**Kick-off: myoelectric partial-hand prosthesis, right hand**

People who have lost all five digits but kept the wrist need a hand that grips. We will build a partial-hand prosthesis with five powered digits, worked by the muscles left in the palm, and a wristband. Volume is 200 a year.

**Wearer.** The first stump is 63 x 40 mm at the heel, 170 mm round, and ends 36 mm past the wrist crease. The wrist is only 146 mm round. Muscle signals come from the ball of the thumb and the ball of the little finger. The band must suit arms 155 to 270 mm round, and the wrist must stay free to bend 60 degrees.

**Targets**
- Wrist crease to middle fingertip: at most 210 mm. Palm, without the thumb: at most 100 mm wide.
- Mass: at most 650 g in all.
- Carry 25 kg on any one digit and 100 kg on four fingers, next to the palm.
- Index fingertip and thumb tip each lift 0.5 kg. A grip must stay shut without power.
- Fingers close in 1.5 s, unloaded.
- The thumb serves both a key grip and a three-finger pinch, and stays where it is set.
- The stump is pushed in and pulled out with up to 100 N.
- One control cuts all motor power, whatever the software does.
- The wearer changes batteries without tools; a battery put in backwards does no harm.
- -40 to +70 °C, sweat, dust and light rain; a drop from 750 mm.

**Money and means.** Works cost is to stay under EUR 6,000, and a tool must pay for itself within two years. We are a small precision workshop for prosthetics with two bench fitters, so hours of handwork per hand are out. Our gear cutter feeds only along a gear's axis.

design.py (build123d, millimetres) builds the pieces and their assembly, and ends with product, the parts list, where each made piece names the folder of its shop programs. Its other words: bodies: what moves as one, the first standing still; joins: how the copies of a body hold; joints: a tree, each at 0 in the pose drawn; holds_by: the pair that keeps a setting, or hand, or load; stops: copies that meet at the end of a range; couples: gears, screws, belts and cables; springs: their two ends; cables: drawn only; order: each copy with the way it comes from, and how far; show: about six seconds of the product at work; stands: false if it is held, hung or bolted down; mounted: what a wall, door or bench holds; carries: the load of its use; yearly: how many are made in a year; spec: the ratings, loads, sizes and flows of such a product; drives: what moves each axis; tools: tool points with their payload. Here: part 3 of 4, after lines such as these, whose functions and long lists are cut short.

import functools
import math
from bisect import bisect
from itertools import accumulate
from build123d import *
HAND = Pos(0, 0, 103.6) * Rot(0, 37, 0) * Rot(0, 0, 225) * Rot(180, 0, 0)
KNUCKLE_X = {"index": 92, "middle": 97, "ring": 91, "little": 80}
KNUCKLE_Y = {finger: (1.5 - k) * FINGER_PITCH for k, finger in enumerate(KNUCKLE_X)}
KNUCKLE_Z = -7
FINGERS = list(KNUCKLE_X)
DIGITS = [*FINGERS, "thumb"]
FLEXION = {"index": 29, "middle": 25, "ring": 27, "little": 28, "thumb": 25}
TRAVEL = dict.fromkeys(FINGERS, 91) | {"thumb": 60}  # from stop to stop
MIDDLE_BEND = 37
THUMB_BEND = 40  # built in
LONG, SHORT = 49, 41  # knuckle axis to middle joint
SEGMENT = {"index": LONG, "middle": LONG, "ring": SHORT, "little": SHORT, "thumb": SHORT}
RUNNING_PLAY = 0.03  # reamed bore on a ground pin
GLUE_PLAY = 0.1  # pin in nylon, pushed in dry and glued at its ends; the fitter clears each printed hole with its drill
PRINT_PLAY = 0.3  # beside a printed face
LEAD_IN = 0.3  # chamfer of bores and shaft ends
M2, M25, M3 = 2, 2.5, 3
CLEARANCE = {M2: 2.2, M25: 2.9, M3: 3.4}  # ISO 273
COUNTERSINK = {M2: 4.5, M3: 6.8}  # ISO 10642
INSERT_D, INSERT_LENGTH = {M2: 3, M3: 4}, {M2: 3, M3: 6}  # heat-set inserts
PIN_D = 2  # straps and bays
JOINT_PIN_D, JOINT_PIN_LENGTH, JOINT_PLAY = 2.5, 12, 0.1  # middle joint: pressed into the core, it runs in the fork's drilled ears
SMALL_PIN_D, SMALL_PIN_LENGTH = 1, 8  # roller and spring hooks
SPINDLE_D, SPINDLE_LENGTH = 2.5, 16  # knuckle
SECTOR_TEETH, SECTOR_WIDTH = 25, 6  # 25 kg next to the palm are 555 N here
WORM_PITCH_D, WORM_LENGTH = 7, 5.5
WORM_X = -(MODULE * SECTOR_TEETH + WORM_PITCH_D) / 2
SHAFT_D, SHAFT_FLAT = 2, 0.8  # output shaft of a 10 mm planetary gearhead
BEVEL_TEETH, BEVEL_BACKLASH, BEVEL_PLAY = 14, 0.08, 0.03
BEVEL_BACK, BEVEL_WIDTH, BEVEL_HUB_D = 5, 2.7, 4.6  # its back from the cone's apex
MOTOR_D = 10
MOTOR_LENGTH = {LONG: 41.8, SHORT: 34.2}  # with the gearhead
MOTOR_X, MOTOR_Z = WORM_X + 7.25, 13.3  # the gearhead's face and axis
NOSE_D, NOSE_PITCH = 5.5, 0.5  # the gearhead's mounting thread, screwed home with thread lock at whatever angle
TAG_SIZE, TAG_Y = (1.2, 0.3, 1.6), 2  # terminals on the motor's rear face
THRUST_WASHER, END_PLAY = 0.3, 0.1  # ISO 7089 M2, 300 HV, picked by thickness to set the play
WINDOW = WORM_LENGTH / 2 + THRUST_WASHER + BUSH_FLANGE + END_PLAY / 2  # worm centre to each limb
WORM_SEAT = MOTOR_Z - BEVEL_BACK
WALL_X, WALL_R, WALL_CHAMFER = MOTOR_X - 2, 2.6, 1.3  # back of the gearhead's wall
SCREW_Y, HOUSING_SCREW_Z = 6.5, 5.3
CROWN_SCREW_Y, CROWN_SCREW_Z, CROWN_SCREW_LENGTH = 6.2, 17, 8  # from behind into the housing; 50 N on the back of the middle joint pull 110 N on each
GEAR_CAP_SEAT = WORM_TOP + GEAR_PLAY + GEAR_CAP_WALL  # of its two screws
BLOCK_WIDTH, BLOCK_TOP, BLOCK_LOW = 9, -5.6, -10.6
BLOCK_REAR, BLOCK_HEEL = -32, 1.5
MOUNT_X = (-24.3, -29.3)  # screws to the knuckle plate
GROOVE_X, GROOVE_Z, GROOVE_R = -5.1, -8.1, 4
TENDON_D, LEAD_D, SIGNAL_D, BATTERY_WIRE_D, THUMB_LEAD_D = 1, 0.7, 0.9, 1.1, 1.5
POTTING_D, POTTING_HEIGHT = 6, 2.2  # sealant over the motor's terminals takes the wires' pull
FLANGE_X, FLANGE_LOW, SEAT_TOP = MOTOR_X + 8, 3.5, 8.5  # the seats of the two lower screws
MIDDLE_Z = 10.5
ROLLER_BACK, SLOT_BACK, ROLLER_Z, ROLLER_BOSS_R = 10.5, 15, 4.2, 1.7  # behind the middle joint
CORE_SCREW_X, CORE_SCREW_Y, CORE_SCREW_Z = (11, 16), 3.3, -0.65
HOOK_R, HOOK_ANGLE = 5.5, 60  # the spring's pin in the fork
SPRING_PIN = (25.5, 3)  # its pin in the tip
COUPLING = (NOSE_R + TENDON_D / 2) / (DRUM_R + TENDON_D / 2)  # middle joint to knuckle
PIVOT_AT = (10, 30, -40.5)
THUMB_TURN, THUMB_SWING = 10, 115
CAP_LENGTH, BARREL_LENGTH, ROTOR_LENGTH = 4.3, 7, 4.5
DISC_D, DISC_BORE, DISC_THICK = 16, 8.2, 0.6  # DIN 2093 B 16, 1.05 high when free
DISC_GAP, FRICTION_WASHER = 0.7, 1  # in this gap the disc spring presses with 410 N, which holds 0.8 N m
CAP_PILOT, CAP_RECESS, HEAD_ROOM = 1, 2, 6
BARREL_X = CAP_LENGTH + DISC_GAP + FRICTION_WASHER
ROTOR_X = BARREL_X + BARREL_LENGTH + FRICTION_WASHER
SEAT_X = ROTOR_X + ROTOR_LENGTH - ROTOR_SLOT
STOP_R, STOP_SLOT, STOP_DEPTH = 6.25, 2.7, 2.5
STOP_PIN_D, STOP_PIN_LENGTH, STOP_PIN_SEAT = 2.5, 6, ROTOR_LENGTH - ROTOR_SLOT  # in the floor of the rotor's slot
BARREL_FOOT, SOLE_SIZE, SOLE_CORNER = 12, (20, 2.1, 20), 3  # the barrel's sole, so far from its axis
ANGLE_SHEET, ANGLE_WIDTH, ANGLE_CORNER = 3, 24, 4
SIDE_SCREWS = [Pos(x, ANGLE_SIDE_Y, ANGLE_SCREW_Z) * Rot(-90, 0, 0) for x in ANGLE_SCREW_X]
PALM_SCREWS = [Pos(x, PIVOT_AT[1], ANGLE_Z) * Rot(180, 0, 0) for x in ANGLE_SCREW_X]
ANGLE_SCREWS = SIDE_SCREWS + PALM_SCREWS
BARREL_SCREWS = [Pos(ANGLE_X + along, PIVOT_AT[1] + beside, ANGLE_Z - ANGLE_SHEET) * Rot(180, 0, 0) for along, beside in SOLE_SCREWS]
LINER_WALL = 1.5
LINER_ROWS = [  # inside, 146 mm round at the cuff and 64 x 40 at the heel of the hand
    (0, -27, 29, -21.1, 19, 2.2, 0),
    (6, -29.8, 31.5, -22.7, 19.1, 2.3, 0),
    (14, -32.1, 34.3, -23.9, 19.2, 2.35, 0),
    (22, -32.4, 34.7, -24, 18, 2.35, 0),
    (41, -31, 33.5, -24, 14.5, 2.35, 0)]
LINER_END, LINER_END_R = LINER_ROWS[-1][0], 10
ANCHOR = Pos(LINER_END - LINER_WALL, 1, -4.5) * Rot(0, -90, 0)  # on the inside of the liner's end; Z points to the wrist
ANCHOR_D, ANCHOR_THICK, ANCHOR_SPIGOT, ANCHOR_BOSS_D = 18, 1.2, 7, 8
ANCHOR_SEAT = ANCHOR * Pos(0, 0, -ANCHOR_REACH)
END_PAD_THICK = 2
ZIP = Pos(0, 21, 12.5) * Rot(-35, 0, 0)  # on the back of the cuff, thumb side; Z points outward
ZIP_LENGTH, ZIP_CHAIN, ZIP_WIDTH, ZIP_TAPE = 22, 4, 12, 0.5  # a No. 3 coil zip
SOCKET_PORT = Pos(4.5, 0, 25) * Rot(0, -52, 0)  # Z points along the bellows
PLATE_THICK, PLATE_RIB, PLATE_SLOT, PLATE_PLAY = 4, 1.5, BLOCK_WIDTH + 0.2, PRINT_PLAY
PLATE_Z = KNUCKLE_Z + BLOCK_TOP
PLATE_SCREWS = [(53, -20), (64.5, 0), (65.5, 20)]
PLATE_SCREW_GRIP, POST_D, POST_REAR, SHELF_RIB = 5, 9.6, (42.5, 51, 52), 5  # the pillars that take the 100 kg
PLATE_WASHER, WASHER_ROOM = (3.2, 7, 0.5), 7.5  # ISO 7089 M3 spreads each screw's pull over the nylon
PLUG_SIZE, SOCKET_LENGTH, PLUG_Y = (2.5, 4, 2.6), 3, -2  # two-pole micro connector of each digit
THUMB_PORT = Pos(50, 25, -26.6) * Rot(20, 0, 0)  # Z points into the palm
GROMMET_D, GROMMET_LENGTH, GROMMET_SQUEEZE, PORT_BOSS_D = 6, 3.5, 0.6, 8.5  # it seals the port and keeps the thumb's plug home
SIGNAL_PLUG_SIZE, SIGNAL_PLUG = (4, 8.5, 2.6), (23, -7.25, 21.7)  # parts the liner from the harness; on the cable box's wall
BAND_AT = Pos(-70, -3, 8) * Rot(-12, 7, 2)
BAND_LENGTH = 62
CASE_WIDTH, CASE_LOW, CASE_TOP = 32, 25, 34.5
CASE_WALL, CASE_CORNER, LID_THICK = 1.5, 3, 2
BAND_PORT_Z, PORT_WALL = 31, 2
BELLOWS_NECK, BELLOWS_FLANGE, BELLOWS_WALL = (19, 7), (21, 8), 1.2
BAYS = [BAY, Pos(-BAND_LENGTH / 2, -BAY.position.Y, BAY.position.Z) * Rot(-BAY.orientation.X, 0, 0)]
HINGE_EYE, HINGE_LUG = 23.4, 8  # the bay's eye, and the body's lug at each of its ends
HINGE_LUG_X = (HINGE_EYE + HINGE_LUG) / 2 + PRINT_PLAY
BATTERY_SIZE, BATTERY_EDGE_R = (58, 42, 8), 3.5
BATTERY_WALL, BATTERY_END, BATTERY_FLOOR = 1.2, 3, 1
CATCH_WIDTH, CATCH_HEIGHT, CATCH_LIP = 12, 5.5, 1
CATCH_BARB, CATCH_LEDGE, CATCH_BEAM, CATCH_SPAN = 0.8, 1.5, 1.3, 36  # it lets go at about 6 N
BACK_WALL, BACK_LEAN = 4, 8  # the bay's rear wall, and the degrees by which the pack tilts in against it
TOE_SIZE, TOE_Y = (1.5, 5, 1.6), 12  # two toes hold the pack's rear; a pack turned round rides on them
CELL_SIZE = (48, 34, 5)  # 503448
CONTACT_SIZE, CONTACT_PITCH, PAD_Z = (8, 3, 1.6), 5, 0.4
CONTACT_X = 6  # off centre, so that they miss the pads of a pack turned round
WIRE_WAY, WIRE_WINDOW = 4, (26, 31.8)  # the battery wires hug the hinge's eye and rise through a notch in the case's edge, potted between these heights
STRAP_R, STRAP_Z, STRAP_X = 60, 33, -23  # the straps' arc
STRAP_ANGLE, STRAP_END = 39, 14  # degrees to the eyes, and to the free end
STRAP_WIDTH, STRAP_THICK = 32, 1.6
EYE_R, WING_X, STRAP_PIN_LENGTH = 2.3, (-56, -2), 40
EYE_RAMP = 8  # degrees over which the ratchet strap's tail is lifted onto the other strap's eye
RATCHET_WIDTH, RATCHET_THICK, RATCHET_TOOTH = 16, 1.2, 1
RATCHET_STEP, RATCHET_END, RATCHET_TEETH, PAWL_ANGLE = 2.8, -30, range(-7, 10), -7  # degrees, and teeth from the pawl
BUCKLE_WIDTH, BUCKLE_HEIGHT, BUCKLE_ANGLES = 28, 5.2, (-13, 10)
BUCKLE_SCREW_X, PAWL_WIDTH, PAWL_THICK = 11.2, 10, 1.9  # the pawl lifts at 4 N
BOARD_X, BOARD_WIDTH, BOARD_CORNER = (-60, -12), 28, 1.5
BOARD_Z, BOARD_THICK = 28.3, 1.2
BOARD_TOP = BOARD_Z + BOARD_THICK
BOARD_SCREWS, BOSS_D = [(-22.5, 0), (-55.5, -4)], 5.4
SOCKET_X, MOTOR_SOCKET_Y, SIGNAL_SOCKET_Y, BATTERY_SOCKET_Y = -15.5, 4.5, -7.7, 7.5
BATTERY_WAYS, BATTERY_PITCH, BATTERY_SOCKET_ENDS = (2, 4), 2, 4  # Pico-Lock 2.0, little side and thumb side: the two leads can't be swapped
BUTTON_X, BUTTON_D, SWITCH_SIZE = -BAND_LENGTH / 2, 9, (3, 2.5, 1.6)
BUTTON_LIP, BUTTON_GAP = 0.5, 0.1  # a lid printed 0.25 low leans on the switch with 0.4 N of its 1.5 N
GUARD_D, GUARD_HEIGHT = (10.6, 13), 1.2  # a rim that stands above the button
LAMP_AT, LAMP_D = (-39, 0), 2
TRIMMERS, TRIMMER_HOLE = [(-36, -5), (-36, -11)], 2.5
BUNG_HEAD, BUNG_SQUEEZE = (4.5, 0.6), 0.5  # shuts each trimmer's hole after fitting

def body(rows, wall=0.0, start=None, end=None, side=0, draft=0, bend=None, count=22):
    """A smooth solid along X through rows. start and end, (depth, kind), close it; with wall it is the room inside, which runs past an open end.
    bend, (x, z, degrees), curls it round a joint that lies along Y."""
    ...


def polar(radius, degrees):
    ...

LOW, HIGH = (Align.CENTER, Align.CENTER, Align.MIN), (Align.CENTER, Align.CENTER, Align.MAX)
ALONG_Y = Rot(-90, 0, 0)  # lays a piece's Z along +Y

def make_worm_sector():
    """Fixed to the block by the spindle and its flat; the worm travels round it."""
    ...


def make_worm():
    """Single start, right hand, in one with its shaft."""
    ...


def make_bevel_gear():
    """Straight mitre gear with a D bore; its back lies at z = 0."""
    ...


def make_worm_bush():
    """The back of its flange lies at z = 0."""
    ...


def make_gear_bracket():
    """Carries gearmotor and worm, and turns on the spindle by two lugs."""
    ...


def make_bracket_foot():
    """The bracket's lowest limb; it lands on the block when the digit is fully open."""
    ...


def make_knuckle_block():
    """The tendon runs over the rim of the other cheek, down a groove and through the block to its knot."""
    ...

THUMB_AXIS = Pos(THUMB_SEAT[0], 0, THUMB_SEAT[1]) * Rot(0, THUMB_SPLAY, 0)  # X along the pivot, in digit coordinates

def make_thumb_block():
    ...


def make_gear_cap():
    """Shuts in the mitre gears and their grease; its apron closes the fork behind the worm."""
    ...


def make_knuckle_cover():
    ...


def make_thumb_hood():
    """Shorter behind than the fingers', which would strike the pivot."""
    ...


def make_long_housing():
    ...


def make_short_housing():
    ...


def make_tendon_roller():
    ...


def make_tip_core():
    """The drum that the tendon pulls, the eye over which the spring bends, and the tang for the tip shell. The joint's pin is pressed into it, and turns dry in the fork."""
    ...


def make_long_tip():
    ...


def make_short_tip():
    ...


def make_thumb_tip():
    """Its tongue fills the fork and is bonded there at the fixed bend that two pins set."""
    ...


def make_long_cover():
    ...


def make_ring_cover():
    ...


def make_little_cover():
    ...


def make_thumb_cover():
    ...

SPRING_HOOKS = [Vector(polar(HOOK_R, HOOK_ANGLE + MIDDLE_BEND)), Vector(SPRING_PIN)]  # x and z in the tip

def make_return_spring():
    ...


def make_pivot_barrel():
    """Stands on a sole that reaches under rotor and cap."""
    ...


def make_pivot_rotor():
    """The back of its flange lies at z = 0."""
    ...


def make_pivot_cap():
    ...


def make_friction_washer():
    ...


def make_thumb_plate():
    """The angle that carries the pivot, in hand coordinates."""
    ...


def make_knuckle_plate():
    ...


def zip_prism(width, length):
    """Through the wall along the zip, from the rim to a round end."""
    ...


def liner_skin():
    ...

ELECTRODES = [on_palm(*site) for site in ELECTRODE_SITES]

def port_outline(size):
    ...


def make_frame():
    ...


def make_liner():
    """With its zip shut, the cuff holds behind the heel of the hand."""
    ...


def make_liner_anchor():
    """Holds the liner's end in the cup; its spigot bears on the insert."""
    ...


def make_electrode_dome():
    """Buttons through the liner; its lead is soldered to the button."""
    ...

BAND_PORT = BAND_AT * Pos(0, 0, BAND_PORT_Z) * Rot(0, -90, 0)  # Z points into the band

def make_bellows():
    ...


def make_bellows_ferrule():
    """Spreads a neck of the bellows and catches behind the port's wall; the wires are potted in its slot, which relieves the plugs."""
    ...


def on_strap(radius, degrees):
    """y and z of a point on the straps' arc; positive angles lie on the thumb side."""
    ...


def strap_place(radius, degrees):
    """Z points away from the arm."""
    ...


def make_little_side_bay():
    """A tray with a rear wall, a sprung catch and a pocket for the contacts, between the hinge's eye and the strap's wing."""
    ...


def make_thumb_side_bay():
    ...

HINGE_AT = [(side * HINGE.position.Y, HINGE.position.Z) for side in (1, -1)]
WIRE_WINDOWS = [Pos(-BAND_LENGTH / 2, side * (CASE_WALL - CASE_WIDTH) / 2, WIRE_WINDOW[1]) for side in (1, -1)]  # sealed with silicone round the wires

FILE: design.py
def make_band_body():
    # The controller's case, with lugs for the two battery bays
    neck = port_outline(BELLOWS_NECK)
    with BuildPart() as band:
        with BuildSketch(Plane.XY.offset(CASE_LOW)):
            RectangleRounded(BAND_LENGTH, CASE_WIDTH, CASE_CORNER, align=(Align.MAX, Align.CENTER))
        extrude(amount=CASE_TOP - CASE_LOW)
        with BuildSketch(*(Plane.YZ.offset(end * HINGE_LUG_X - BAND_LENGTH / 2) for end in (1, -1))):
            for side, (y, z) in zip((1, -1), HINGE_AT):
                Polygon(*[(y, z), (y + side * 1.6, z - 1.6), (y + side * 6, CASE_LOW), (y + side, CASE_LOW)][::side], align=None)
                with Locations((y, z)):
                    Circle(EYE_R)
                    Circle((PIN_D + GLUE_PLAY) / 2, mode=Mode.SUBTRACT)
        extrude(amount=HINGE_LUG / 2, both=True)
        with BuildSketch(Plane.XY.offset(CASE_LOW + CASE_WALL)):
            with Locations((-PORT_WALL, 0)):
                RectangleRounded(BAND_LENGTH - PORT_WALL - CASE_WALL, CASE_WIDTH - 2 * CASE_WALL, CASE_CORNER - CASE_WALL, align=(Align.MAX, Align.CENTER))
        extrude(amount=CASE_TOP - CASE_LOW, mode=Mode.SUBTRACT)
        with Locations(*((x, y, CASE_LOW) for x, y in BOARD_SCREWS)):
            Cylinder(BOSS_D / 2, BOARD_Z - CASE_LOW, align=LOW)
            with Locations(Rot(180, 0, 0)):
                CounterSinkHole(CLEARANCE[M2] / 2, COUNTERSINK[M2] / 2, counter_sink_angle=90)
        with Locations(*((x, y, CASE_LOW) for x, y in TRIMMERS)):  # gain is set from the underside
            Cylinder(TRIMMER_HOLE / 2, CASE_WALL, align=LOW, mode=Mode.SUBTRACT)
        extrude(Pos(0, 0, BAND_PORT_Z) * Rot(0, -90, 0) * neck, amount=PORT_WALL, mode=Mode.SUBTRACT)
        with Locations((0, 0, BAND_PORT_Z)):
            Box(PORT_WALL, BELLOWS_NECK[0], BELLOWS_NECK[1], align=(Align.MAX, Align.CENTER, Align.MIN), mode=Mode.SUBTRACT)
        with Locations(*WIRE_WINDOWS):
            Box(WIRE_WAY, CASE_WALL + 0.2, WIRE_WINDOW[1] - CASE_LOW, align=HIGH, mode=Mode.SUBTRACT)
    return band.part


def make_band_lid():
    with BuildPart() as lid:
        with BuildSketch(Plane.XY.offset(CASE_TOP)):
            RectangleRounded(BAND_LENGTH, CASE_WIDTH, CASE_CORNER, align=(Align.MAX, Align.CENTER))
        extrude(amount=LID_THICK)
        fillet(lid.edges().group_by(Axis.Z)[-1], 1.2)
        with BuildSketch(Plane.XY.offset(CASE_TOP)):  # locating lip, open at the bellows
            with Locations((-PORT_WALL - 0.2, 0)):
                RectangleRounded(BAND_LENGTH - PORT_WALL - CASE_WALL - 0.4, CASE_WIDTH - 2 * CASE_WALL - 0.4, 1.4, align=(Align.MAX, Align.CENTER))
            offset(amount=-1, mode=Mode.SUBTRACT)
            Rectangle(10, BELLOWS_FLANGE[0] + 2, mode=Mode.SUBTRACT)
        extrude(amount=-1.2)
        with Locations(*((x, y, BOARD_TOP) for x, y in BOARD_SCREWS)):  # for M2 heat-set inserts
            Cylinder(BOSS_D / 2, CASE_TOP - BOARD_TOP, align=LOW)
            Cylinder(INSERT_D[M2] / 2, 4.5, align=LOW, mode=Mode.SUBTRACT)
        with Locations((-PORT_WALL - BELLOWS_WALL / 2 - 0.2, 0, CASE_TOP)):
            Box(BELLOWS_WALL + 0.4, BELLOWS_FLANGE[0], 1.2, mode=Mode.SUBTRACT)
        with BuildSketch(Plane.XY.offset(CASE_TOP + LID_THICK)), Locations((BUTTON_X, 0)):
            Circle(GUARD_D[1] / 2)
            Circle(GUARD_D[0] / 2, mode=Mode.SUBTRACT)
        extrude(amount=GUARD_HEIGHT)
        fillet(lid.edges().group_by(Axis.Z)[-1], 0.4)
        with Locations((BUTTON_X, 0, CASE_TOP)):
            Cylinder(BUTTON_D / 2, LID_THICK, align=LOW, mode=Mode.SUBTRACT)
        with Locations((*LAMP_AT, CASE_TOP)):
            Cylinder(LAMP_D / 2 + 0.1, LID_THICK, align=LOW, mode=Mode.SUBTRACT)
    return lid.part


def make_power_button():
    """A silicone key that buttons into the lid and whose web gives; z = 0 is the lid's underside."""
    rim, stem = BUTTON_D / 2, BOARD_TOP + SWITCH_SIZE[2] + BUTTON_GAP - CASE_TOP
    with BuildPart() as button:
        with BuildSketch(Plane.XZ):
            Polygon((0, stem), (1.2, stem), (1.4, 1.6), (rim - 1.1, 1.6), (rim - 1, -0.8), (rim + 0.2, -0.8), (rim + BUTTON_LIP, 0), (rim, 0), (rim, LID_THICK),
                    (rim + BUTTON_LIP, LID_THICK), (rim, LID_THICK + 0.6), (0, LID_THICK + 0.6), align=None)
        revolve(axis=Axis.Z)
    return button.part


def make_controller_board():
    with BuildPart() as board:
        with BuildSketch():
            with Locations((BOARD_X[0], 0)):
                RectangleRounded(BOARD_X[1] - BOARD_X[0], BOARD_WIDTH, BOARD_CORNER, align=(Align.MIN, Align.CENTER))
        extrude(amount=BOARD_THICK)
        with Locations(*BOARD_SCREWS):
            Hole(CLEARANCE[M2] / 2)
    return board.part


def make_battery_case():
    length, width, height = BATTERY_SIZE
    with BuildPart() as case:
        Box(length, width, height, align=LOW)
        fillet(case.edges().filter_by(Axis.X).group_by(Axis.Z)[-1], BATTERY_EDGE_R)
        fillet([e for f in case.faces().filter_by(Axis.X) for e in f.edges() if e.center().Z > 0.1], 1.8)
        with Locations(*(Pos(0, side * width / 2) * Rot(45, 0, 0) for side in (1, -1))):  # the edge is broken where the wires pass
            Box(2 * WIRE_WAY, 1, 1, mode=Mode.SUBTRACT)
        with BuildSketch(Plane.YZ):
            RectangleRounded(width - 2 * BATTERY_WALL, 2 * (height - BATTERY_WALL), BATTERY_EDGE_R - BATTERY_WALL)
        extrude(amount=length / 2 - BATTERY_END, both=True, mode=Mode.SUBTRACT)
        with Locations((length / 2, 0, CATCH_LEDGE)):  # for the catch and a fingernail
            Box(2 * (CATCH_BARB + PRINT_PLAY), CATCH_WIDTH + 2 * PRINT_PLAY, height, align=LOW, mode=Mode.SUBTRACT)
        with Locations(*((-length / 2, side * TOE_Y, CATCH_LEDGE) for side in (1, -1))):  # for the toes, at this end only
            Box(2 * (TOE_SIZE[0] + PRINT_PLAY), TOE_SIZE[1] + 2 * PRINT_PLAY, TOE_SIZE[2] + 3 * PRINT_PLAY, align=LOW, mode=Mode.SUBTRACT)
    return case.part


def make_battery_floor():
    with BuildPart() as floor:
        Box(BATTERY_SIZE[0] - 2 * BATTERY_END - PRINT_PLAY, BATTERY_SIZE[1] - 2 * BATTERY_WALL - PRINT_PLAY, BATTERY_FLOOR, align=LOW)
        with Locations((CONTACT_X, 0)):
            Box(CONTACT_SIZE[0] + 0.4, CONTACT_SIZE[1] + 0.4, 3 * BATTERY_FLOOR, mode=Mode.SUBTRACT)
    return floor.part


def arc_band(inner, outer, first, last):
    """A piece of the straps' arc between two radii and two angles, in the YZ plane's coordinates."""
    with BuildSketch() as band:
        with BuildLine():
            for radius in (inner, outer):
                ThreePointArc(*(on_strap(radius, a) for a in (first, (first + last) / 2, last)))
            for angle in (first, last):
                Line(on_strap(inner, angle), on_strap(outer, angle))
        make_face()
    return band.sketch


STRAP_OUT = STRAP_R + STRAP_THICK / 2
RATCHET_OUT = STRAP_OUT + 0.1 + RATCHET_THICK
STRAP_PLANE = Plane.YZ.offset(STRAP_X)


def make_strap():
    """Lies on the arm and carries the buckle."""
    band = arc_band(STRAP_OUT - STRAP_THICK, STRAP_OUT, -STRAP_ANGLE, STRAP_END)
    with BuildPart() as strap:
        extrude(STRAP_PLANE * band, amount=STRAP_WIDTH / 2, both=True)
        fillet(strap.edges().filter_by(GeomType.LINE).filter_by(lambda e: e.length < 2).group_by(Axis.Y)[-1], 8)
        with BuildSketch(STRAP_PLANE):
            Polygon(on_strap(STRAP_R, -STRAP_ANGLE), on_strap(STRAP_R + EYE_R - 0.05, 0.4 - STRAP_ANGLE), on_strap(STRAP_OUT - 0.1, EYE_RAMP - STRAP_ANGLE),
                    on_strap(STRAP_R, EYE_RAMP - STRAP_ANGLE), align=None)
        extrude(amount=STRAP_WIDTH / 2, both=True)
        with Locations(STRAP_PLANE), Locations(on_strap(STRAP_R, -STRAP_ANGLE)):
            Cylinder(EYE_R, STRAP_WIDTH)
            Hole(PIN_D / 2 + 0.1)
        with Locations(strap_place(STRAP_OUT - STRAP_THICK, 0) * Rot(180, 0, 0)), Locations((BUCKLE_SCREW_X, 0), (-BUCKLE_SCREW_X, 0)):
            CounterSinkHole(CLEARANCE[M2] / 2, COUNTERSINK[M2] / 2, 3, 90)
    return strap.part


def make_ratchet_strap():
    # Its teeth give 45 mm. Straps of three lengths cover arms of 155 to 270 mm; only the middle pair is drawn
    band = arc_band(RATCHET_OUT - RATCHET_THICK, RATCHET_OUT, RATCHET_END, STRAP_ANGLE)
    with BuildPart() as strap:
        with BuildSketch(STRAP_PLANE):
            add(band)
            for steep in (PAWL_ANGLE + k * RATCHET_STEP for k in RATCHET_TEETH):
                Polygon(on_strap(RATCHET_OUT - 0.2, steep - RATCHET_STEP + 0.2), on_strap(RATCHET_OUT + RATCHET_TOOTH, steep - 0.4), on_strap(RATCHET_OUT + RATCHET_TOOTH, steep),
                        on_strap(RATCHET_OUT - 0.2, steep), align=None)
        extrude(amount=RATCHET_WIDTH / 2, both=True)
        with Locations(STRAP_PLANE), Locations(on_strap(STRAP_R, STRAP_ANGLE)):
            Cylinder(EYE_R, STRAP_WIDTH)
            Hole(PIN_D / 2 + 0.1)
    return strap.part


def make_buckle():
    """A bridge over the ratchet strap; its tongue is the pawl, whose end lies between the cheeks and is lifted with a nail to let go."""
    top, roof = STRAP_OUT + BUCKLE_HEIGHT, RATCHET_OUT + RATCHET_TOOTH + PRINT_PLAY
    first, last = BUCKLE_ANGLES
    block, tunnel = arc_band(STRAP_OUT, top, first, last), arc_band(STRAP_R, roof, first - 1, last + 1)
    window, tongue = arc_band(STRAP_R, top + 1, first - 1, last - 3), arc_band(top - PAWL_THICK - 0.4, top - 0.4, first + 1, last - 2)
    with BuildPart() as buckle:
        extrude(STRAP_PLANE * block, amount=BUCKLE_WIDTH / 2, both=True)
        fillet(buckle.edges().filter_by(lambda e: math.hypot(e.center().Y, e.center().Z - STRAP_Z) > STRAP_OUT + 1), 1.5)
        extrude(STRAP_PLANE * tunnel, amount=RATCHET_WIDTH / 2 + 0.3, both=True, mode=Mode.SUBTRACT)
        extrude(STRAP_PLANE * window, amount=PAWL_WIDTH / 2 + 0.8, both=True, mode=Mode.SUBTRACT)
        with BuildSketch(STRAP_PLANE):
            add(tongue)
            Polygon(*(on_strap(r, PAWL_ANGLE + a) for r, a in ((top - 1, 0.05), (RATCHET_OUT + 0.15, 0.05), (RATCHET_OUT + 0.15, 0.6), (top - 1, 4))), align=None)
        extrude(amount=PAWL_WIDTH / 2, both=True)
        with Locations(strap_place(STRAP_OUT, 0)), Locations((BUCKLE_SCREW_X, 0, -0.5), (-BUCKLE_SCREW_X, 0, -0.5)):  # for M2 heat-set inserts
            Cylinder(INSERT_D[M2] / 2, 4.5, align=LOW, mode=Mode.SUBTRACT)
    return buckle.part


# ================================================================ bought parts
def make_screw(d, length, head):
    """ISO 4762 "cap", ISO 7380 "button" or ISO 10642 "countersunk"."""
    key = {2: 1.5, 2.5: 2, 3: 2.5}[d] if head == "cap" else {2: 1.3, 2.5: 1.5, 3: 2}[d]
    cap = {2: 1.9, 2.5: 2.25, 3: 2.75}[d]
    outline = {"cap": [(d / 2, 0), (cap, 0), (cap, d - 0.2), (cap - 0.2, d), (0, d)],
               "button": [(d / 2, 0), (0.95 * d, 0), (0.95 * d, 0.1 * d), (0.75 * d, 0.36 * d), (0.42 * d, 0.55 * d), (0, 0.55 * d)],
               "countersunk": [(d / 2, -0.62 * d), (1.12 * d, 0), (0, 0)]}[head]
    with BuildPart() as screw:
        with BuildSketch(Plane.XZ):
            Polygon((0, -length), (0.38 * d, -length), (d / 2, 0.12 * d - length), *outline, align=None)
        revolve(axis=Axis.Z)
        with BuildSketch(Plane.XY.offset(outline[-1][1])):
            RegularPolygon(key / 2, 6, major_radius=False)
        extrude(amount=-0.4 * d, mode=Mode.SUBTRACT)
    return screw.part


def make_tapping_screw(d, length):
    """Pan head, thread-forming."""
    with BuildPart() as screw:
        with BuildSketch(Plane.XZ):
            Polygon((0, -length), (0.1 * d, -length), (d / 2, 0.8 * d - length), (d / 2, 0), (0.95 * d, 0), (0.95 * d, 0.48 * d), (0.65 * d, 0.83 * d), (0, 0.83 * d), align=None)
        revolve(axis=Axis.Z)
        with BuildSketch(Plane.XY.offset(0.83 * d)):
            for turn in (0, 90):
                Rectangle(d, 0.22 * d, rotation=turn)
        extrude(amount=-0.45 * d, mode=Mode.SUBTRACT)
    return screw.part

def make_pin(d, length):
    """ISO 2338, or hardened ISO 8734."""
    with BuildPart() as pin:
        Cylinder(d / 2, length, align=LOW)
        chamfer(pin.edges().filter_by(GeomType.CIRCLE), d / 10)
    return pin.part


def make_ring(bore, d, length, align=LOW):
    """Washers, heat-set inserts and the grommet."""
    with BuildPart() as ring:
        Cylinder(d / 2, length, align=align)
        Hole(bore / 2)
    return ring.part


def make_disc_spring():
    """As it sits, pressed to the height of its gap."""
    bore, rim, cone = DISC_BORE / 2, DISC_D / 2, DISC_GAP - DISC_THICK
    with BuildPart() as disc:
        with BuildSketch(Plane.XZ):
            Polygon((bore, 0), (rim, cone), (rim, DISC_GAP), (bore, DISC_THICK), align=None)
        revolve(axis=Axis.Z)
    return disc.part


def make_gearmotor(length):
    """10 mm motor with a 64:1 planetary gearhead; its face lies at z = 0."""
    with BuildPart() as motor:
        Cylinder(MOTOR_D / 2, length, align=HIGH)
        Cylinder(NOSE_D / 2, MOTOR_X - WALL_X, align=LOW)
        with Locations((0, 0, -4)):
            Cylinder((SHAFT_D + RUNNING_PLAY) / 2, 8, align=LOW, mode=Mode.SUBTRACT)
        with Locations((0, TAG_Y, -length), (0, -TAG_Y, -length)):  # terminals
            Box(*TAG_SIZE, align=HIGH)
    return motor.part


def make_terminal_potting():
    with BuildPart() as potting:
        Cylinder(POTTING_D / 2, POTTING_HEIGHT, align=HIGH)
        fillet(potting.edges().sort_by(Axis.Z)[0], 0.5)
        with Locations((0, TAG_Y), (0, -TAG_Y)):
            Box(*TAG_SIZE, align=HIGH, mode=Mode.SUBTRACT)
    return potting.part


def make_gearmotor_shaft():
    seat = MOTOR_X - WORM_X - BEVEL_BACK
    with BuildPart() as shaft:
        with Locations((0, 0, -4)):
            Cylinder(SHAFT_D / 2, 4 + seat + BEVEL_WIDTH, align=LOW)
        chamfer(shaft.edges().sort_by(Axis.Z)[-1], LEAD_IN)
        with Locations((SHAFT_FLAT, 0, seat)):
            Box(SHAFT_D, SHAFT_D, BEVEL_BACK, align=(Align.MIN, Align.CENTER, Align.MIN), mode=Mode.SUBTRACT)
    return shaft.part


def make_block(length, width, height, align=LOW):
    """Connectors, the switch and the windows' sealant."""
    with BuildPart() as block:
        Box(length, width, height, align=align)
    return block.part


def make_zip():
    """Its chain fills the liner's slit."""
    outer, inner = (body(LINER_ROWS, wall, end=(LINER_END_R, "flat")) for wall in (-ZIP_TAPE, LINER_WALL - 0.3))
    tapes, chain = (outer & zip_prism(ZIP_WIDTH, ZIP_LENGTH + 4)) - liner_skin(), (outer & zip_prism(ZIP_CHAIN - 0.2, ZIP_LENGTH - 0.1)) - inner
    spot, out = outer.find_intersection_points(Axis((ZIP * Pos(5, 0, 20)).position, -Plane(ZIP).z_dir))[0]
    with BuildPart() as fastener:
        add([tapes, chain])
        split(bisect_by=Plane.YZ, keep=Keep.TOP)
        with Locations(Plane(spot, x_dir=Plane(ZIP).y_dir.cross(out), z_dir=out)):  # slider and pull
            Box(8, 7, 2, align=LOW)
            Box(8, ZIP_CHAIN - 1, 1, align=HIGH)
            with Locations((0, 0, 2)):
                Box(13, 5, 0.8, align=(Align.MIN, Align.CENTER, Align.MIN))
    return fastener.part


def make_end_pad():
    with BuildPart() as pad:
        Cylinder(ANCHOR_D / 2, END_PAD_THICK, align=LOW)
        fillet(pad.edges().sort_by(Axis.Z)[-1], END_PAD_THICK - 0.2)
    return pad.part


def make_cell():
    """Pouch cell with its protection circuit and contact pads."""
    with BuildPart() as cell:
        with Locations((0, 0, BATTERY_FLOOR)):
            Box(*CELL_SIZE, align=LOW)
            fillet(cell.edges().filter_by(Axis.X), 1.5)
        with Locations((CONTACT_X, 0, BATTERY_FLOOR)):
            Box(*CONTACT_SIZE[:2], BATTERY_FLOOR - PAD_Z, align=HIGH)
    return cell.part


def make_spring_contacts():
    with BuildPart() as contacts:
        Box(*CONTACT_SIZE, align=HIGH)
        with Locations(*((k * CONTACT_PITCH / 2, 0) for k in (-1, 1))):
            Cylinder(0.6, PAD_Z, align=LOW)
    return contacts.part


def make_trimmer_bung():
    with BuildPart() as bung:
        Cylinder(BUNG_HEAD[0] / 2, BUNG_HEAD[1], align=HIGH)
        fillet(bung.edges().sort_by(Axis.Z)[0], 0.4)
        Cylinder((TRIMMER_HOLE + BUNG_SQUEEZE) / 2, CASE_WALL, align=LOW)
    return bung.part


def make_light_pipe():
    with BuildPart() as pipe:
        Cylinder(LAMP_D / 2, 5, align=HIGH)
    return pipe.part


# ================================================================ places
BAND = HAND * BAND_AT
PIVOT = HAND * Pos(*PIVOT_AT)
ROTOR = PIVOT * Rot(-90 - THUMB_TURN, 0, 0)  # at a turn of 0 the thumb lies beside the hand
ALONG_X = Rot(0, 90, 0)  # lays a piece's Z along +X
BASE = {f: HAND * Pos(KNUCKLE_X[f], KNUCKLE_Y[f], KNUCKLE_Z) for f in FINGERS} | {"thumb": ROTOR * Pos(SEAT_X, 0, 0) * THUMB_AXIS.inverse()}
FIRST = {d: BASE[d] * Rot(0, FLEXION[d], 0) for d in DIGITS}
MIDDLE = {d: FIRST[d] * Pos(SEGMENT[d], 0, MIDDLE_Z) for d in DIGITS}
TIP = {d: MIDDLE[d] * Rot(0, THUMB_BEND if d == "thumb" else MIDDLE_BEND, 0) for d in DIGITS}
WORM = {d: FIRST[d] * Pos(WORM_X, 0, 0) * Rot(0, 0, SECTOR_TEETH * FLEXION[d]) for d in DIGITS}
MOTOR = {d: FIRST[d] * Pos(MOTOR_X, 0, MOTOR_Z) * Rot(0, -90, 0) for d in DIGITS}
OUTPUT = {d: MOTOR[d] * Rot(0, 0, 180 / BEVEL_TEETH - SECTOR_TEETH * FLEXION[d]) for d in DIGITS}
PLUG = {f: BASE[f] * Pos(BLOCK_REAR, PLUG_Y, GROOVE_Z) for f in FINGERS} | {"thumb": HAND * THUMB_PORT * Pos(0, 0, GROMMET_LENGTH) * Rot(0, 90, 0)}
LARGE, SMALL = ([d for d in DIGITS if SEGMENT[d] == length] for length in (LONG, SHORT))
SIDES, FLIP = (1, -1), Rot(180, 0, 0)
SPRING_WAY = (SPRING_HOOKS[1] - SPRING_HOOKS[0]).normalized()
SPRING_PLACE = Pos(SPRING_HOOKS[0].X, 0, SPRING_HOOKS[0].Y) * Rot(0, math.degrees(math.atan2(SPRING_WAY.X, SPRING_WAY.Y)), 0) * Pos(0, 0, SMALL_PIN_D / 2)
HOOK = polar(HOOK_R, HOOK_ANGLE)
BARREL = PIVOT * Pos(BARREL_X, 0, 0) * ALONG_X * Rot(0, 0, -90)
ROTOR_FACE = ROTOR * Pos(ROTOR_X, 0, 0) * ALONG_X


def crosswise(place, x, z, length):
    """The place of a pin that lies along Y, centred."""
    return place * Pos(x, -length / 2, z) * ALONG_Y


if __name__ == "__main__":
    block, sector, bracket, foot, bush = make_knuckle_block(), make_worm_sector(), make_gear_bracket(), make_bracket_foot(), make_worm_bush()
    worm, bevel, shaft, gear_cap, hood = make_worm(), make_bevel_gear(), make_gearmotor_shaft(), make_gear_cap(), make_knuckle_cover()
    large_motor, small_motor, potting = make_gearmotor(MOTOR_LENGTH[LONG]), make_gearmotor(MOTOR_LENGTH[SHORT]), make_terminal_potting()
    long_housing, short_housing, long_tip, long_cover = make_long_housing(), make_short_housing(), make_long_tip(), make_long_cover()
    roller, core, spring, dome, friction_washer = make_tendon_roller(), make_tip_core(), make_return_spring(), make_electrode_dome(), make_friction_washer()
    spindle, joint_pin, small_pin = make_pin(SPINDLE_D, SPINDLE_LENGTH), make_pin(JOINT_PIN_D, JOINT_PIN_LENGTH), make_pin(SMALL_PIN_D, SMALL_PIN_LENGTH)
    m2x6, m2x8, m2x12, block_screw, plate_screw = (make_screw(d, length, "cap") for d, length in ((2, 6), (2, 8), (2, 12), (2.5, 8), (3, 10)))
    barrel_screw, angle_screw, palm_screw = make_screw(3, 5, "button"), make_screw(3, 8, "button"), make_screw(3, 8, "countersunk")
    lid_screw, buckle_screw, crown_screw = make_screw(2, 8, "countersunk"), make_screw(2, 5, "countersunk"), make_tapping_screw(M2, CROWN_SCREW_LENGTH)
    washer, m2_insert, m3_insert = make_ring(CLEARANCE[M2], 5, THRUST_WASHER), *(make_ring(d, INSERT_D[d], INSERT_LENGTH[d], HIGH) for d in (M2, M3))
    plate_washer = make_ring(*PLATE_WASHER)
    behind = (Align.MAX, Align.CENTER, Align.CENTER)
    plug, socket = make_block(*PLUG_SIZE, behind), make_block(SOCKET_LENGTH, *PLUG_SIZE[1:], behind)
    signal_plug, bung, sealant = make_block(*SIGNAL_PLUG_SIZE, behind), make_trimmer_bung(), make_block(WIRE_WAY, CASE_WALL, WIRE_WINDOW[1] - WIRE_WINDOW[0], HIGH)
    battery_case, battery_floor, cell, contacts = make_battery_case(), make_battery_floor(), make_cell(), make_spring_contacts()
    battery_socket, wide_battery_socket = (make_block(ways * BATTERY_PITCH + BATTERY_SOCKET_ENDS, 6.5, 2) for ways in BATTERY_WAYS)
    strap_pin, ferrule = make_pin(PIN_D, STRAP_PIN_LENGTH), make_bellows_ferrule()
    assembly = Compound(children=[
        HAND * make_frame(),  # Frame-1
        HAND * make_liner(),  # Liner-1
        *[HAND * place * dome for place in ELECTRODES],  # Electrode dome
        HAND * make_zip(),  # Zip-1
        HAND * ANCHOR * make_liner_anchor(),  # Liner anchor-1
        HAND * ANCHOR * Pos(0, 0, ANCHOR_THICK) * palm_screw,  # Anchor screw, thread lock-1
        HAND * ANCHOR * Pos(0, 0, ANCHOR_THICK) * make_end_pad(),  # End pad-1
        HAND * make_knuckle_plate(),  # Knuckle plate-1
        *[HAND * Pos(x, y, PLATE_Z + PLATE_THICK + PLATE_SCREW_GRIP) * plate_washer for x, y in PLATE_SCREWS],  # Plate washer
        *[HAND * Pos(x, y, PLATE_Z + PLATE_THICK + PLATE_SCREW_GRIP + PLATE_WASHER[2]) * plate_screw for x, y in PLATE_SCREWS],  # Plate screw, thread lock
        *[BASE[f] * block for f in FINGERS],  # Knuckle block
        BASE["thumb"] * make_thumb_block(),  # Thumb block-1
        *[BASE[f] * Pos(x, 0, BLOCK_TOP + PLATE_THICK) * block_screw for f in FINGERS for x in MOUNT_X],  # Block screw, thread lock
        *[BASE[d] * Rot(90, 0, 0) * sector for d in DIGITS],  # Worm sector
        *[crosswise(BASE[d], 0, 0, SPINDLE_LENGTH) * spindle for d in DIGITS],  # Spindle
        *[FIRST[d] * bracket for d in DIGITS],  # Gear bracket
        *[FIRST[d] * foot for d in DIGITS],  # Bracket foot
        *[FIRST[d] * Pos(WORM_X, side * SCREW_Y, BLOCK_TOP) * FLIP * m2x6 for d in DIGITS for side in SIDES],  # Foot screw, thread lock
        *[FIRST[d] * Pos(WORM_X, 0, 0) * turn * Pos(0, 0, WINDOW) * bush for d in DIGITS for turn in (Pos(), FLIP)],  # Worm bush
        *[WORM[d] * turn * Pos(0, 0, WORM_LENGTH / 2) * washer for d in DIGITS for turn in (Pos(), FLIP)],  # Thrust washer
        *[WORM[d] * worm for d in DIGITS],  # Worm
        *[place * bevel for d in DIGITS for place in (WORM[d] * Pos(0, 0, WORM_SEAT), OUTPUT[d] * Pos(0, 0, MOTOR_X - WORM_X - BEVEL_BACK))],  # Bevel gear
        *[MOTOR[d] * large_motor for d in LARGE],  # Large gearmotor
        *[MOTOR[d] * small_motor for d in SMALL],  # Small gearmotor
        *[OUTPUT[d] * shaft for d in LARGE],  # Large gearmotor shaft
        *[OUTPUT[d] * shaft for d in SMALL],  # Small gearmotor shaft
        *[MOTOR[d] * Pos(0, 0, -MOTOR_LENGTH[SEGMENT[d]]) * potting for d in DIGITS],  # Terminal potting
        *[FIRST[d] * long_housing for d in LARGE],  # Long housing
        *[FIRST[d] * short_housing for d in SMALL],  # Short housing
        *[FIRST[d] * Pos(FLANGE_X, side * SCREW_Y, HOUSING_SCREW_Z) * ALONG_X * m2x12 for d in DIGITS for side in SIDES],  # Housing screw, thread lock
        *[FIRST[d] * Pos(WALL_X, side * CROWN_SCREW_Y, CROWN_SCREW_Z) * ALONG_X * FLIP * crown_screw for d in DIGITS for side in SIDES],  # Crown screw
        *[FIRST[d] * gear_cap for d in DIGITS],  # Gear cap
        *[FIRST[d] * Pos(WORM_X, side * SCREW_Y, GEAR_CAP_SEAT) * m2x8 for d in DIGITS for side in SIDES],  # Gear cap screw, thread lock
        *[FIRST[f] * Pos(SEGMENT[f] - ROLLER_BACK, 0, ROLLER_Z) * ALONG_Y * roller for f in FINGERS],  # Tendon roller
        *[crosswise(FIRST[f], SEGMENT[f] - ROLLER_BACK, ROLLER_Z, SMALL_PIN_LENGTH) * small_pin for f in FINGERS],  # Roller pin
        *[crosswise(MIDDLE[d], *HOOK, SMALL_PIN_LENGTH) * small_pin for d in DIGITS],  # Fork pin
        *[crosswise(TIP[f], *SPRING_PIN, SMALL_PIN_LENGTH) * small_pin for f in FINGERS],  # Spring pin
        *[crosswise(MIDDLE[d], 0, 0, JOINT_PIN_LENGTH) * joint_pin for d in DIGITS],  # Joint pin
        *[TIP[f] * core for f in FINGERS],  # Tip core
        *[TIP[f] * long_tip for f in FINGERS[:3]],  # Long finger tip
        TIP["little"] * make_short_tip(),  # Short finger tip-1
        TIP["thumb"] * make_thumb_tip(),  # Thumb tip-1
        *[TIP[f] * Pos(x, -CORE_SCREW_Y, CORE_SCREW_Z) * Rot(90, 0, 0) * m2x6 for f in FINGERS for x in CORE_SCREW_X],  # Tip screw, thread lock
        *[TIP[f] * SPRING_PLACE * spring for f in FINGERS],  # Return spring
        *[FIRST[f] * hood for f in FINGERS],  # Knuckle cover
        FIRST["thumb"] * make_thumb_hood(),  # Thumb hood-1
        *[FIRST[f] * long_cover for f in LARGE],  # Long finger cover
        FIRST["ring"] * make_ring_cover(),  # Ring finger cover-1
        FIRST["little"] * make_little_cover(),  # Little finger cover-1
        FIRST["thumb"] * make_thumb_cover(),  # Thumb cover-1
        *[PLUG[d] * plug for d in DIGITS],  # Digit plug
        *[PLUG[d] * Pos(-PLUG_SIZE[0], 0, 0) * socket for d in DIGITS],  # Digit socket
        HAND * THUMB_PORT * make_ring(THUMB_LEAD_D, GROMMET_D, GROMMET_LENGTH),  # Thumb grommet-1
        HAND * Pos(*SIGNAL_PLUG) * signal_plug,  # Liner plug-1
        HAND * Pos(*SIGNAL_PLUG) * Pos(-SIGNAL_PLUG_SIZE[0], 0, 0) * signal_plug,  # Liner socket-1
        HAND * make_thumb_plate(),  # Thumb plate-1
        *[HAND * place * m3_insert for place in (*ANGLE_SCREWS, ANCHOR_SEAT)],  # Frame insert
        *[HAND * place * Pos(0, 0, ANGLE_SHEET) * angle_screw for place in SIDE_SCREWS],  # Thumb plate screw, thread lock
        *[HAND * place * Pos(0, 0, ANGLE_SHEET) * palm_screw for place in PALM_SCREWS],  # Palm screw, thread lock
        BARREL * make_pivot_barrel(),  # Pivot barrel-1
        *[HAND * place * Pos(0, 0, SOLE_SIZE[1]) * barrel_screw for place in BARREL_SCREWS],  # Barrel screw, thread lock
        ROTOR_FACE * make_pivot_rotor(),  # Pivot rotor-1
        ROTOR_FACE * Pos(STOP_R, 0, STOP_PIN_SEAT - STOP_PIN_LENGTH) * make_pin(STOP_PIN_D, STOP_PIN_LENGTH),  # Stop pin-1
        *[ROTOR * Pos(x, 0, 0) * ALONG_X * friction_washer for x in (ROTOR_X - FRICTION_WASHER, BARREL_X - FRICTION_WASHER)],  # Friction washer
        ROTOR * Pos(CAP_LENGTH, 0, 0) * ALONG_X * make_disc_spring(),  # Disc spring-1
        ROTOR * ALONG_X * make_pivot_cap(),  # Pivot cap-1
        ROTOR * Pos(CAP_RECESS, 0, 0) * Rot(0, -90, 0) * make_screw(3, 20, "button"),  # Pivot screw, thread lock-1
        HAND * make_bellows(),  # Bellows-1
        *[HAND * port * ferrule for port in (SOCKET_PORT * FLIP, BAND_PORT)],  # Bellows ferrule
        BAND * make_band_body(),  # Band body-1
        BAND * make_little_side_bay(),  # Little-side bay-1
        BAND * make_thumb_side_bay(),  # Thumb-side bay-1
        *[BAND * Pos(-(BAND_LENGTH + STRAP_PIN_LENGTH) / 2, y, z) * ALONG_X * strap_pin for y, z in HINGE_AT],  # Bay pin
        BAND * make_band_lid(),  # Band lid-1
        BAND * Pos(0, 0, BOARD_Z) * make_controller_board(),  # Controller board-1
        BAND * Pos(SOCKET_X, MOTOR_SOCKET_Y, BOARD_TOP) * make_block(5, 12, 2.9),  # Motor connector-1
        BAND * Pos(SOCKET_X, SIGNAL_SOCKET_Y, BOARD_TOP) * make_block(5, 8, 2.9),  # Electrode connector-1
        BAND * Pos(-BAND_LENGTH / 2, -BATTERY_SOCKET_Y, BOARD_TOP) * battery_socket,  # Battery connector-1
        BAND * Pos(-BAND_LENGTH / 2, BATTERY_SOCKET_Y, BOARD_TOP) * wide_battery_socket,  # Wide battery connector-1
        BAND * Pos(BUTTON_X, 0, BOARD_TOP) * make_block(*SWITCH_SIZE),  # Power switch-1
        BAND * Pos(BUTTON_X, 0, CASE_TOP) * make_power_button(),  # Power button-1
        BAND * Pos(*LAMP_AT, CASE_TOP + LID_THICK) * make_light_pipe(),  # Light pipe-1
        *[BAND * Pos(x, y, BOARD_TOP) * FLIP * m2_insert for x, y in BOARD_SCREWS],  # Lid insert
        *[BAND * Pos(x, y, CASE_LOW) * FLIP * lid_screw for x, y in BOARD_SCREWS],  # Lid screw
        *[BAND * Pos(x, y, CASE_LOW) * bung for x, y in TRIMMERS],  # Trimmer bung
        *[BAND * window * sealant for window in WIRE_WINDOWS],  # Window seal
        *[BAND * bay * Pos(CONTACT_X, 0, 0) * contacts for bay in BAYS],  # Spring contacts
        *[BAND * bay * battery_case for bay in BAYS],  # Battery case
        *[BAND * bay * battery_floor for bay in BAYS],  # Battery floor
        *[BAND * bay * cell for bay in BAYS],  # Cell
        BAND * make_strap(),  # Strap-1
        BAND * make_ratchet_strap(),  # Ratchet strap-1
        *[BAND * Pos(STRAP_X - STRAP_PIN_LENGTH / 2, *on_strap(STRAP_R, -side * STRAP_ANGLE)) * ALONG_X * strap_pin for side in SIDES],  # Strap pin
        BAND * make_buckle(),  # Buckle-1
        *[BAND * strap_place(STRAP_OUT, 0) * Pos(side * BUCKLE_SCREW_X, 0, 0) * FLIP * m2_insert for side in SIDES],  # Buckle insert
        *[BAND * strap_place(STRAP_OUT - STRAP_THICK, 0) * Pos(side * BUCKLE_SCREW_X, 0, 0) * FLIP * buckle_screw for side in SIDES],  # Buckle screw
    ])


# ================================================================ product
def at(place, x=0, y=0, z=0):
    return [round(v, 4) for v in (place * Pos(x, y, z)).position]


def way(place, x, y, z):
    return [round(v, 6) for v in ((place * Pos(x, y, z)).position - place.position).normalized()]


def locked(name):
    return f"{name} screw, thread lock"


def copies(digit):
    """The names of one digit's copies."""
    n, large = DIGITS.index(digit) + 1, digit in LARGE
    size = (LARGE if large else SMALL).index(digit) + 1
    single = ["Worm sector", "Spindle", "Gear bracket", "Bracket foot", "Worm", "Tendon roller", "Roller pin", "Fork pin", "Spring pin", "Joint pin", "Tip core", "Return spring",
              "Terminal potting", "Gear cap", "Knuckle cover", "Digit plug", "Digit socket"]
    paired = {name: name for name in ("Worm bush", "Thrust washer", "Bevel gear", "Crown screw")} | {f"{name} screw": locked(name) for name in ("Block", "Foot", "Housing", "Gear cap", "Tip")}
    motor = "Large gearmotor" if large else "Small gearmotor"
    return {name: f"{name}-{n}" for name in single} | {what: [f"{name}-{2 * n - 1}", f"{name}-{2 * n}"] for what, name in paired.items()} | {
        "Block": "Thumb block-1" if digit == "thumb" else f"Knuckle block-{n}", "Motor": f"{motor}-{size}", "Shaft": f"{motor} shaft-{size}",
        "Housing": f"{'Long' if large else 'Short'} housing-{size}", "Tip": {"little": "Short finger tip-1", "thumb": "Thumb tip-1"}.get(digit, f"Long finger tip-{n}"),
        "Cover": f"Long finger cover-{n}" if large else {"ring": "Ring finger cover-1", "little": "Little finger cover-1", "thumb": "Thumb cover-1"}[digit]}


def numbered(name, count):
    return [f"{name}-{k + 1}" for k in range(count)]


def put(names, place=None, direction=None, travel=20):
    step = {"put": [names] if isinstance(names, str) else list(names)}
    return step | {"from": way(place, *direction), "travel": travel} if place else step


def put_by(names, place, *moves):
    """A step whose way out is several straight moves."""
    return put(names) | {"path": [[round(v, 3) for v in (place * Pos(move)).position - place.position] for move in moves]}


NAMES = {d: copies(d) for d in DIGITS}
BAY_NAMES = ["Little-side bay-1", "Thumb-side bay-1"]
X, Y, Z, BACK, LEFT, DOWN = (1, 0, 0), (0, 1, 0), (0, 0, 1), (-1, 0, 0), (0, -1, 0), (0, 0, -1)


def digit_bodies(d):
    c = NAMES[d]
    segment = [c["Gear bracket"], c["Bracket foot"], *c["Foot screw"], *c["Worm bush"], c["Motor"], c["Housing"], *c["Housing screw"], *c["Crown screw"],
               c["Terminal potting"], c["Gear cap"], *c["Gear cap screw"], c["Fork pin"], c["Cover"]]
    turning = {f"{d} worm": [c["Worm"], *c["Thrust washer"], c["Bevel gear"][0]], f"{d} gearhead shaft": [c["Shaft"], c["Bevel gear"][1]]}
    if d == "thumb":
        return {"thumb": [*segment, c["Joint pin"], c["Tip"], "Thumb hood-1"]} | turning
    return {f"{d} finger": [*segment, c["Tendon roller"], c["Roller pin"], c["Knuckle cover"]],
            f"{d} fingertip": [c["Tip"], c["Tip core"], c["Joint pin"], *c["Tip screw"], c["Spring pin"], c["Return spring"]]} | turning


BASE_BODY = dict.fromkeys(FINGERS, "hand") | {"thumb": "thumb base"}
FIRST_BODY = {f: f"{f} finger" for f in FINGERS} | {"thumb": "thumb"}


def digit_joints(d):
    span = [-FLEXION[d], TRAVEL[d] - FLEXION[d]]
    joints = [{"name": f"{d} knuckle", "type": "hinge", "on": BASE_BODY[d], "moves": FIRST_BODY[d], "at": at(BASE[d]), "axis": way(BASE[d], *Y), "range": span},
              {"name": f"{d} worm", "type": "hinge", "on": FIRST_BODY[d], "moves": f"{d} worm", "at": at(WORM[d]), "axis": way(FIRST[d], *Z)},
              {"name": f"{d} gearhead shaft", "type": "hinge", "on": FIRST_BODY[d], "moves": f"{d} gearhead shaft", "at": at(MOTOR[d]), "axis": way(FIRST[d], *X)}]
    if d != "thumb":
        joints.append({"name": f"{d} middle joint", "type": "hinge", "on": FIRST_BODY[d], "moves": f"{d} fingertip", "at": at(MIDDLE[d]), "axis": way(FIRST[d], *Y),
                       "range": [round(COUPLING * a, 2) for a in span], "flexes": NAMES[d]["Cover"]})
    return joints


def digit_stops(d):
    """The controller has no encoder: it senses each end by the stall against the block."""
    c = NAMES[d]
    return [{"joint": f"{d} knuckle", "at": end - FLEXION[d], "between": [c[what], c["Block"]]} for end, what in ((0, "Bracket foot"), (TRAVEL[d], "Housing"))]


def digit_couples(d):
    c = NAMES[d]
    gears = [{"follows": f"{d} worm", "drive": f"{d} knuckle", "ratio": SECTOR_TEETH, "between": [c["Worm"], c["Worm sector"]]},
             {"follows": f"{d} gearhead shaft", "drive": f"{d} worm", "ratio": 1, "between": c["Bevel gear"][::-1]}]
    return gears + [{"follows": f"{d} middle joint", "drive": f"{d} knuckle", "ratio": round(COUPLING, 3), "cable": True}] * (d != "thumb")


def digit_joins(d):
    c = NAMES[d]
    joins = [[c["Spindle"], c["Block"], "press"], [c["Spindle"], c["Worm sector"], "press"], [c["Worm bush"][0], c["Gear bracket"], "press"], [c["Worm bush"][1], c["Bracket foot"], "press"],
             [c["Bevel gear"][0], c["Worm"], "glue"], [c["Bevel gear"][1], c["Shaft"], "glue"], [c["Fork pin"], c["Housing"], "glue"],
             [c["Terminal potting"], c["Motor"], "glue"], [c["Cover"], c["Housing"], "press"], [c["Cover"], c["Tip"], "press"]]
    if d == "thumb":
        return joins + [[c["Joint pin"], c["Housing"], "glue"], [c["Joint pin"], c["Tip"], "glue"], [c["Tip"], c["Housing"], "glue"], [c["Digit socket"], "Frame-1", "glue"],
                        ["Thumb hood-1", c["Gear bracket"], "snap"]]
    return joins + [[c["Joint pin"], c["Tip core"], "press"], [c["Roller pin"], c["Housing"], "glue"], [c["Spring pin"], c["Tip"], "glue"], [c["Knuckle cover"], c["Gear bracket"], "snap"],
                    [c["Digit plug"], c["Block"], "glue"]]


def digit_steps(d):
    """Groups and steps that build one digit."""
    c, first, tip, finger = NAMES[d], FIRST[d], TIP[d], d != "thumb"
    groups = [
        {"group": f"{d} foot", "steps": [put(c["Bracket foot"]), put(c["Worm bush"][1], first, Z, 8)]},
        {"group": f"{d} drive", "steps": [
            put(c["Gear bracket"]), put(c["Worm bush"][0], first, DOWN), put([c["Motor"], c["Shaft"]], first, X), put(c["Bevel gear"][1], first, BACK, 12),
            put(c["Bevel gear"][0], first, BACK, 12), put(c["Thrust washer"][0], first, DOWN), put(c["Worm"], first, DOWN), put(c["Thrust washer"][1], first, DOWN, 8),
            put(f"@{d} foot", first, DOWN, 8), put(c["Foot screw"], first, DOWN, 10), put(c["Terminal potting"]) | {"in_place": "poured"}]},
        {"group": f"{d} housing", "steps": [put(c["Housing"]), *([put(c["Tendon roller"], first, DOWN, 8), put(c["Roller pin"], first, Y, 12), put(c["Fork pin"], first, Y, 12)] if finger else [])]}]
    steps = [put(c["Block"]), put(c["Worm sector"], BASE[d], Z, 12), put_by(f"@{d} drive", first, (-1.3, 0, 0), (0, 0, 25)), put(c["Spindle"], first, Y),
             put(f"@{d} housing", first, X, 50), put_by(c["Housing screw"], first, (14, 0, 0), (0, 0, -25)), put(c["Crown screw"], first, BACK, 14),
             put_by(c["Gear cap"], first, (-10, 0, 0), (0, 0, 25)), put(c["Gear cap screw"], first, Z)]
    if not finger:
        return groups, steps + [put(c["Tip"], tip, X), put([c["Joint pin"], c["Fork pin"]], first, Y), put("Thumb hood-1", first, Z, 30), put(c["Cover"], first, X, 70)]
    groups.append({"group": f"{d} tip", "steps": [put(c["Tip"]), put(c["Tip core"], tip, Z, 12), put(c["Tip screw"], tip, LEFT, 12), put(c["Spring pin"], tip, Y, 12)]})
    return groups, steps + [put(f"@{d} tip", tip, X), put(c["Joint pin"], first, Y), put(c["Return spring"], tip, Z, 8), put(c["Knuckle cover"], first, Z, 30),
                            put(c["Cover"], first, X, 80), put(c["Digit plug"], BASE[d], BACK, 6), put(c["Digit socket"], BASE[d], BACK, 6)]

def assembly_order():
    order = []
    for d in DIGITS:
        groups, steps = digit_steps(d)
        order += [*groups, {"group": f"{d} digit", "steps": steps}]
    for k, bay in enumerate(BAYS, 1):
        order.append({"group": f"battery {k}", "steps": [put(f"Battery case-{k}"), put(f"Cell-{k}", BAND * bay, DOWN, 12), put(f"Battery floor-{k}", BAND * bay, DOWN, 6)]})
    buckle = BAND * strap_place(STRAP_OUT, 0)
    return order + [
        {"group": "rotor", "steps": [put("Pivot rotor-1"), put("Stop pin-1", ROTOR, BACK), put("Friction washer-1", ROTOR, BACK)]},
        {"group": "liner", "steps": [put("Liner-1"), put("Zip-1", HAND * ZIP, Z, 10), *(put(f"Electrode dome-{k}", HAND * place, DOWN, 8) for k, place in enumerate(ELECTRODES, 1))]},
        {"group": "board", "steps": [put("Controller board-1"), put(["Motor connector-1", "Electrode connector-1", "Battery connector-1", "Wide battery connector-1", "Power switch-1"], BAND, Z, 8)]},
        {"group": "lid", "steps": [put("Band lid-1"), put(numbered("Lid insert", 2), BAND, DOWN, 8), put("Power button-1", BAND, DOWN, 10), put("Light pipe-1", BAND, Z, 8)]},
        {"group": "buckle", "steps": [put("Buckle-1"), put(numbered("Buckle insert", 2), buckle, DOWN, 8)]},
        {"group": "band", "steps": [
            put("Band body-1"), *(step for k, (name, side) in enumerate(zip(BAY_NAMES, SIDES), 1) for step in (put(name, BAND, (0, -side, 0), 10), put(f"Bay pin-{k}", BAND, X, 55))),
            *(put(f"Spring contacts-{k}", BAND * bay, Z, 8) for k, bay in enumerate(BAYS, 1)), put("@board", BAND, Z), put(numbered("Window seal", 2)) | {"in_place": "poured"},
            put(numbered("Trimmer bung", 2), BAND, DOWN, 6), put("Strap-1", BAND, DOWN),
            put("Strap pin-1", BAND, X, 45), put("Ratchet strap-1", BAND, DOWN), put("Strap pin-2", BAND, X, 45), put("@buckle", buckle, Z, 10), put_by(numbered("Buckle screw", 2), buckle, (0, 0, -8), (60, 0, 0))]},
        {"group": "fingers", "steps": [put("Knuckle plate-1"), *(step for f in FINGERS for step in (put(f"@{f} digit", HAND, X, 40), put(NAMES[f]["Block screw"], HAND, Z, 30)))]},
        put("Frame-1"), *(put(f"Frame insert-{k}", HAND * place, Z, 10) for k, place in enumerate([*ANGLE_SCREWS, ANCHOR_SEAT], 1)), put("@fingers", HAND, X, 70),
        put(numbered("Plate washer", 3), HAND, Z, 40), put(numbered(locked("Plate"), 3), HAND, Z, 40),
        put("Digit socket-5", HAND * THUMB_PORT, DOWN, 12), put("Thumb plate-1", HAND, DOWN, 30), put(numbered(locked("Palm"), 2), HAND, DOWN, 25), put(numbered(locked("Thumb plate"), 2), HAND, Y, 25),
        put("Pivot barrel-1", HAND, DOWN), put(numbered(locked("Barrel"), len(BARREL_SCREWS)), HAND, DOWN, 25),
        put("@rotor", ROTOR, X), put("Friction washer-2", ROTOR, BACK), put("Disc spring-1", ROTOR, BACK), put("Pivot cap-1", ROTOR, BACK), put("@thumb digit", ROTOR, X),
        put("Pivot screw, thread lock-1", ROTOR, BACK, 25), put("Digit plug-5", HAND * THUMB_PORT, DOWN, 8), put("Thumb grommet-1", HAND * THUMB_PORT, DOWN, 6),
        put("Bellows-1", HAND * SOCKET_PORT, Z, 8), put_by("Bellows ferrule-1", HAND, (SOCKET_PORT * Pos(0, 0, -12)).position - SOCKET_PORT.position, (-25, 0, -6)),
        put("Bellows ferrule-2", BAND, BACK, 8), put_by("Liner socket-1", HAND, (0, 4, -12), (-30, 0, 0)), put_by("Liner plug-1", HAND, (4, 0, 0), (0, 4, -12), (-35, 0, 0)),
        put_by("@liner", HAND, (-1, 0, 1.5), (-50, 0, 0)), *(put(name, HAND, BACK, 50) for name in ("Liner anchor-1", "Anchor screw, thread lock-1", "End pad-1")),
        put("@band", BAND, DOWN, 14), put("@lid", BAND, Z, 10), put(numbered("Lid screw", 2), BAND, DOWN, 12),
        *(put_by(f"@battery {k}", BAND * bay, (2.5, 0, 0.3), (0, 0, 12)) | {"turn": {"at": at(BAND * bay, -BATTERY_SIZE[0] / 2), "axis": way(BAND * bay, *LEFT), "angle": BACK_LEAN - 1}}
          for k, bay in enumerate(BAYS, 1))]


def made(folder, material, finish, **more):
    return {"folder": folder, "material": material, "finish": finish, **more}


def bought(name, finish, material, grams, **more):
    return {"bought": name, "finish": finish, "material": material, "grams": grams, **more}


LIGHT_ALLOY, SILICONE_GREY, BLACK = "aluminium 7075-T6", "#98a3a6 plastic", "#17181a plastic"
LARGE_MOTOR = "brushed DC gear motor 10 mm 4.5 V 1.5 W 13500 rpm with 64:1 planetary gearbox and suppression capacitor"
SMALL_MOTOR = "brushed DC gear motor 10 mm 4.5 V 0.75 W 18000 rpm with 64:1 planetary gearbox and suppression capacitor"
NOSE_THREAD = [{"male": True, "d": NOSE_D, "pitch": NOSE_PITCH, "from": [0, 0, 0], "to": [0, 0, MOTOR_X - WALL_X]}]
HANDLE_X = 17  # where the handle of a 25 kg bag lies on a digit, next to the palm
MICRO_CONNECTOR, SIGNAL_CONNECTOR = "keyed two-pole micro connector 1.27 mm 1.5 A", "keyed six-pole micro connector 1.27 mm"


def point(body_name, place, position, direction):
    return [body_name, at(place, *position), way(place, *direction)]


def on_round(body_name, place, radius, y, degrees, turn):
    """A point of a cable that wraps a joint's axis."""
    x, z = polar(radius, degrees)
    return point(body_name, place, (x, y, z), (-turn * z, 0, turn * x))
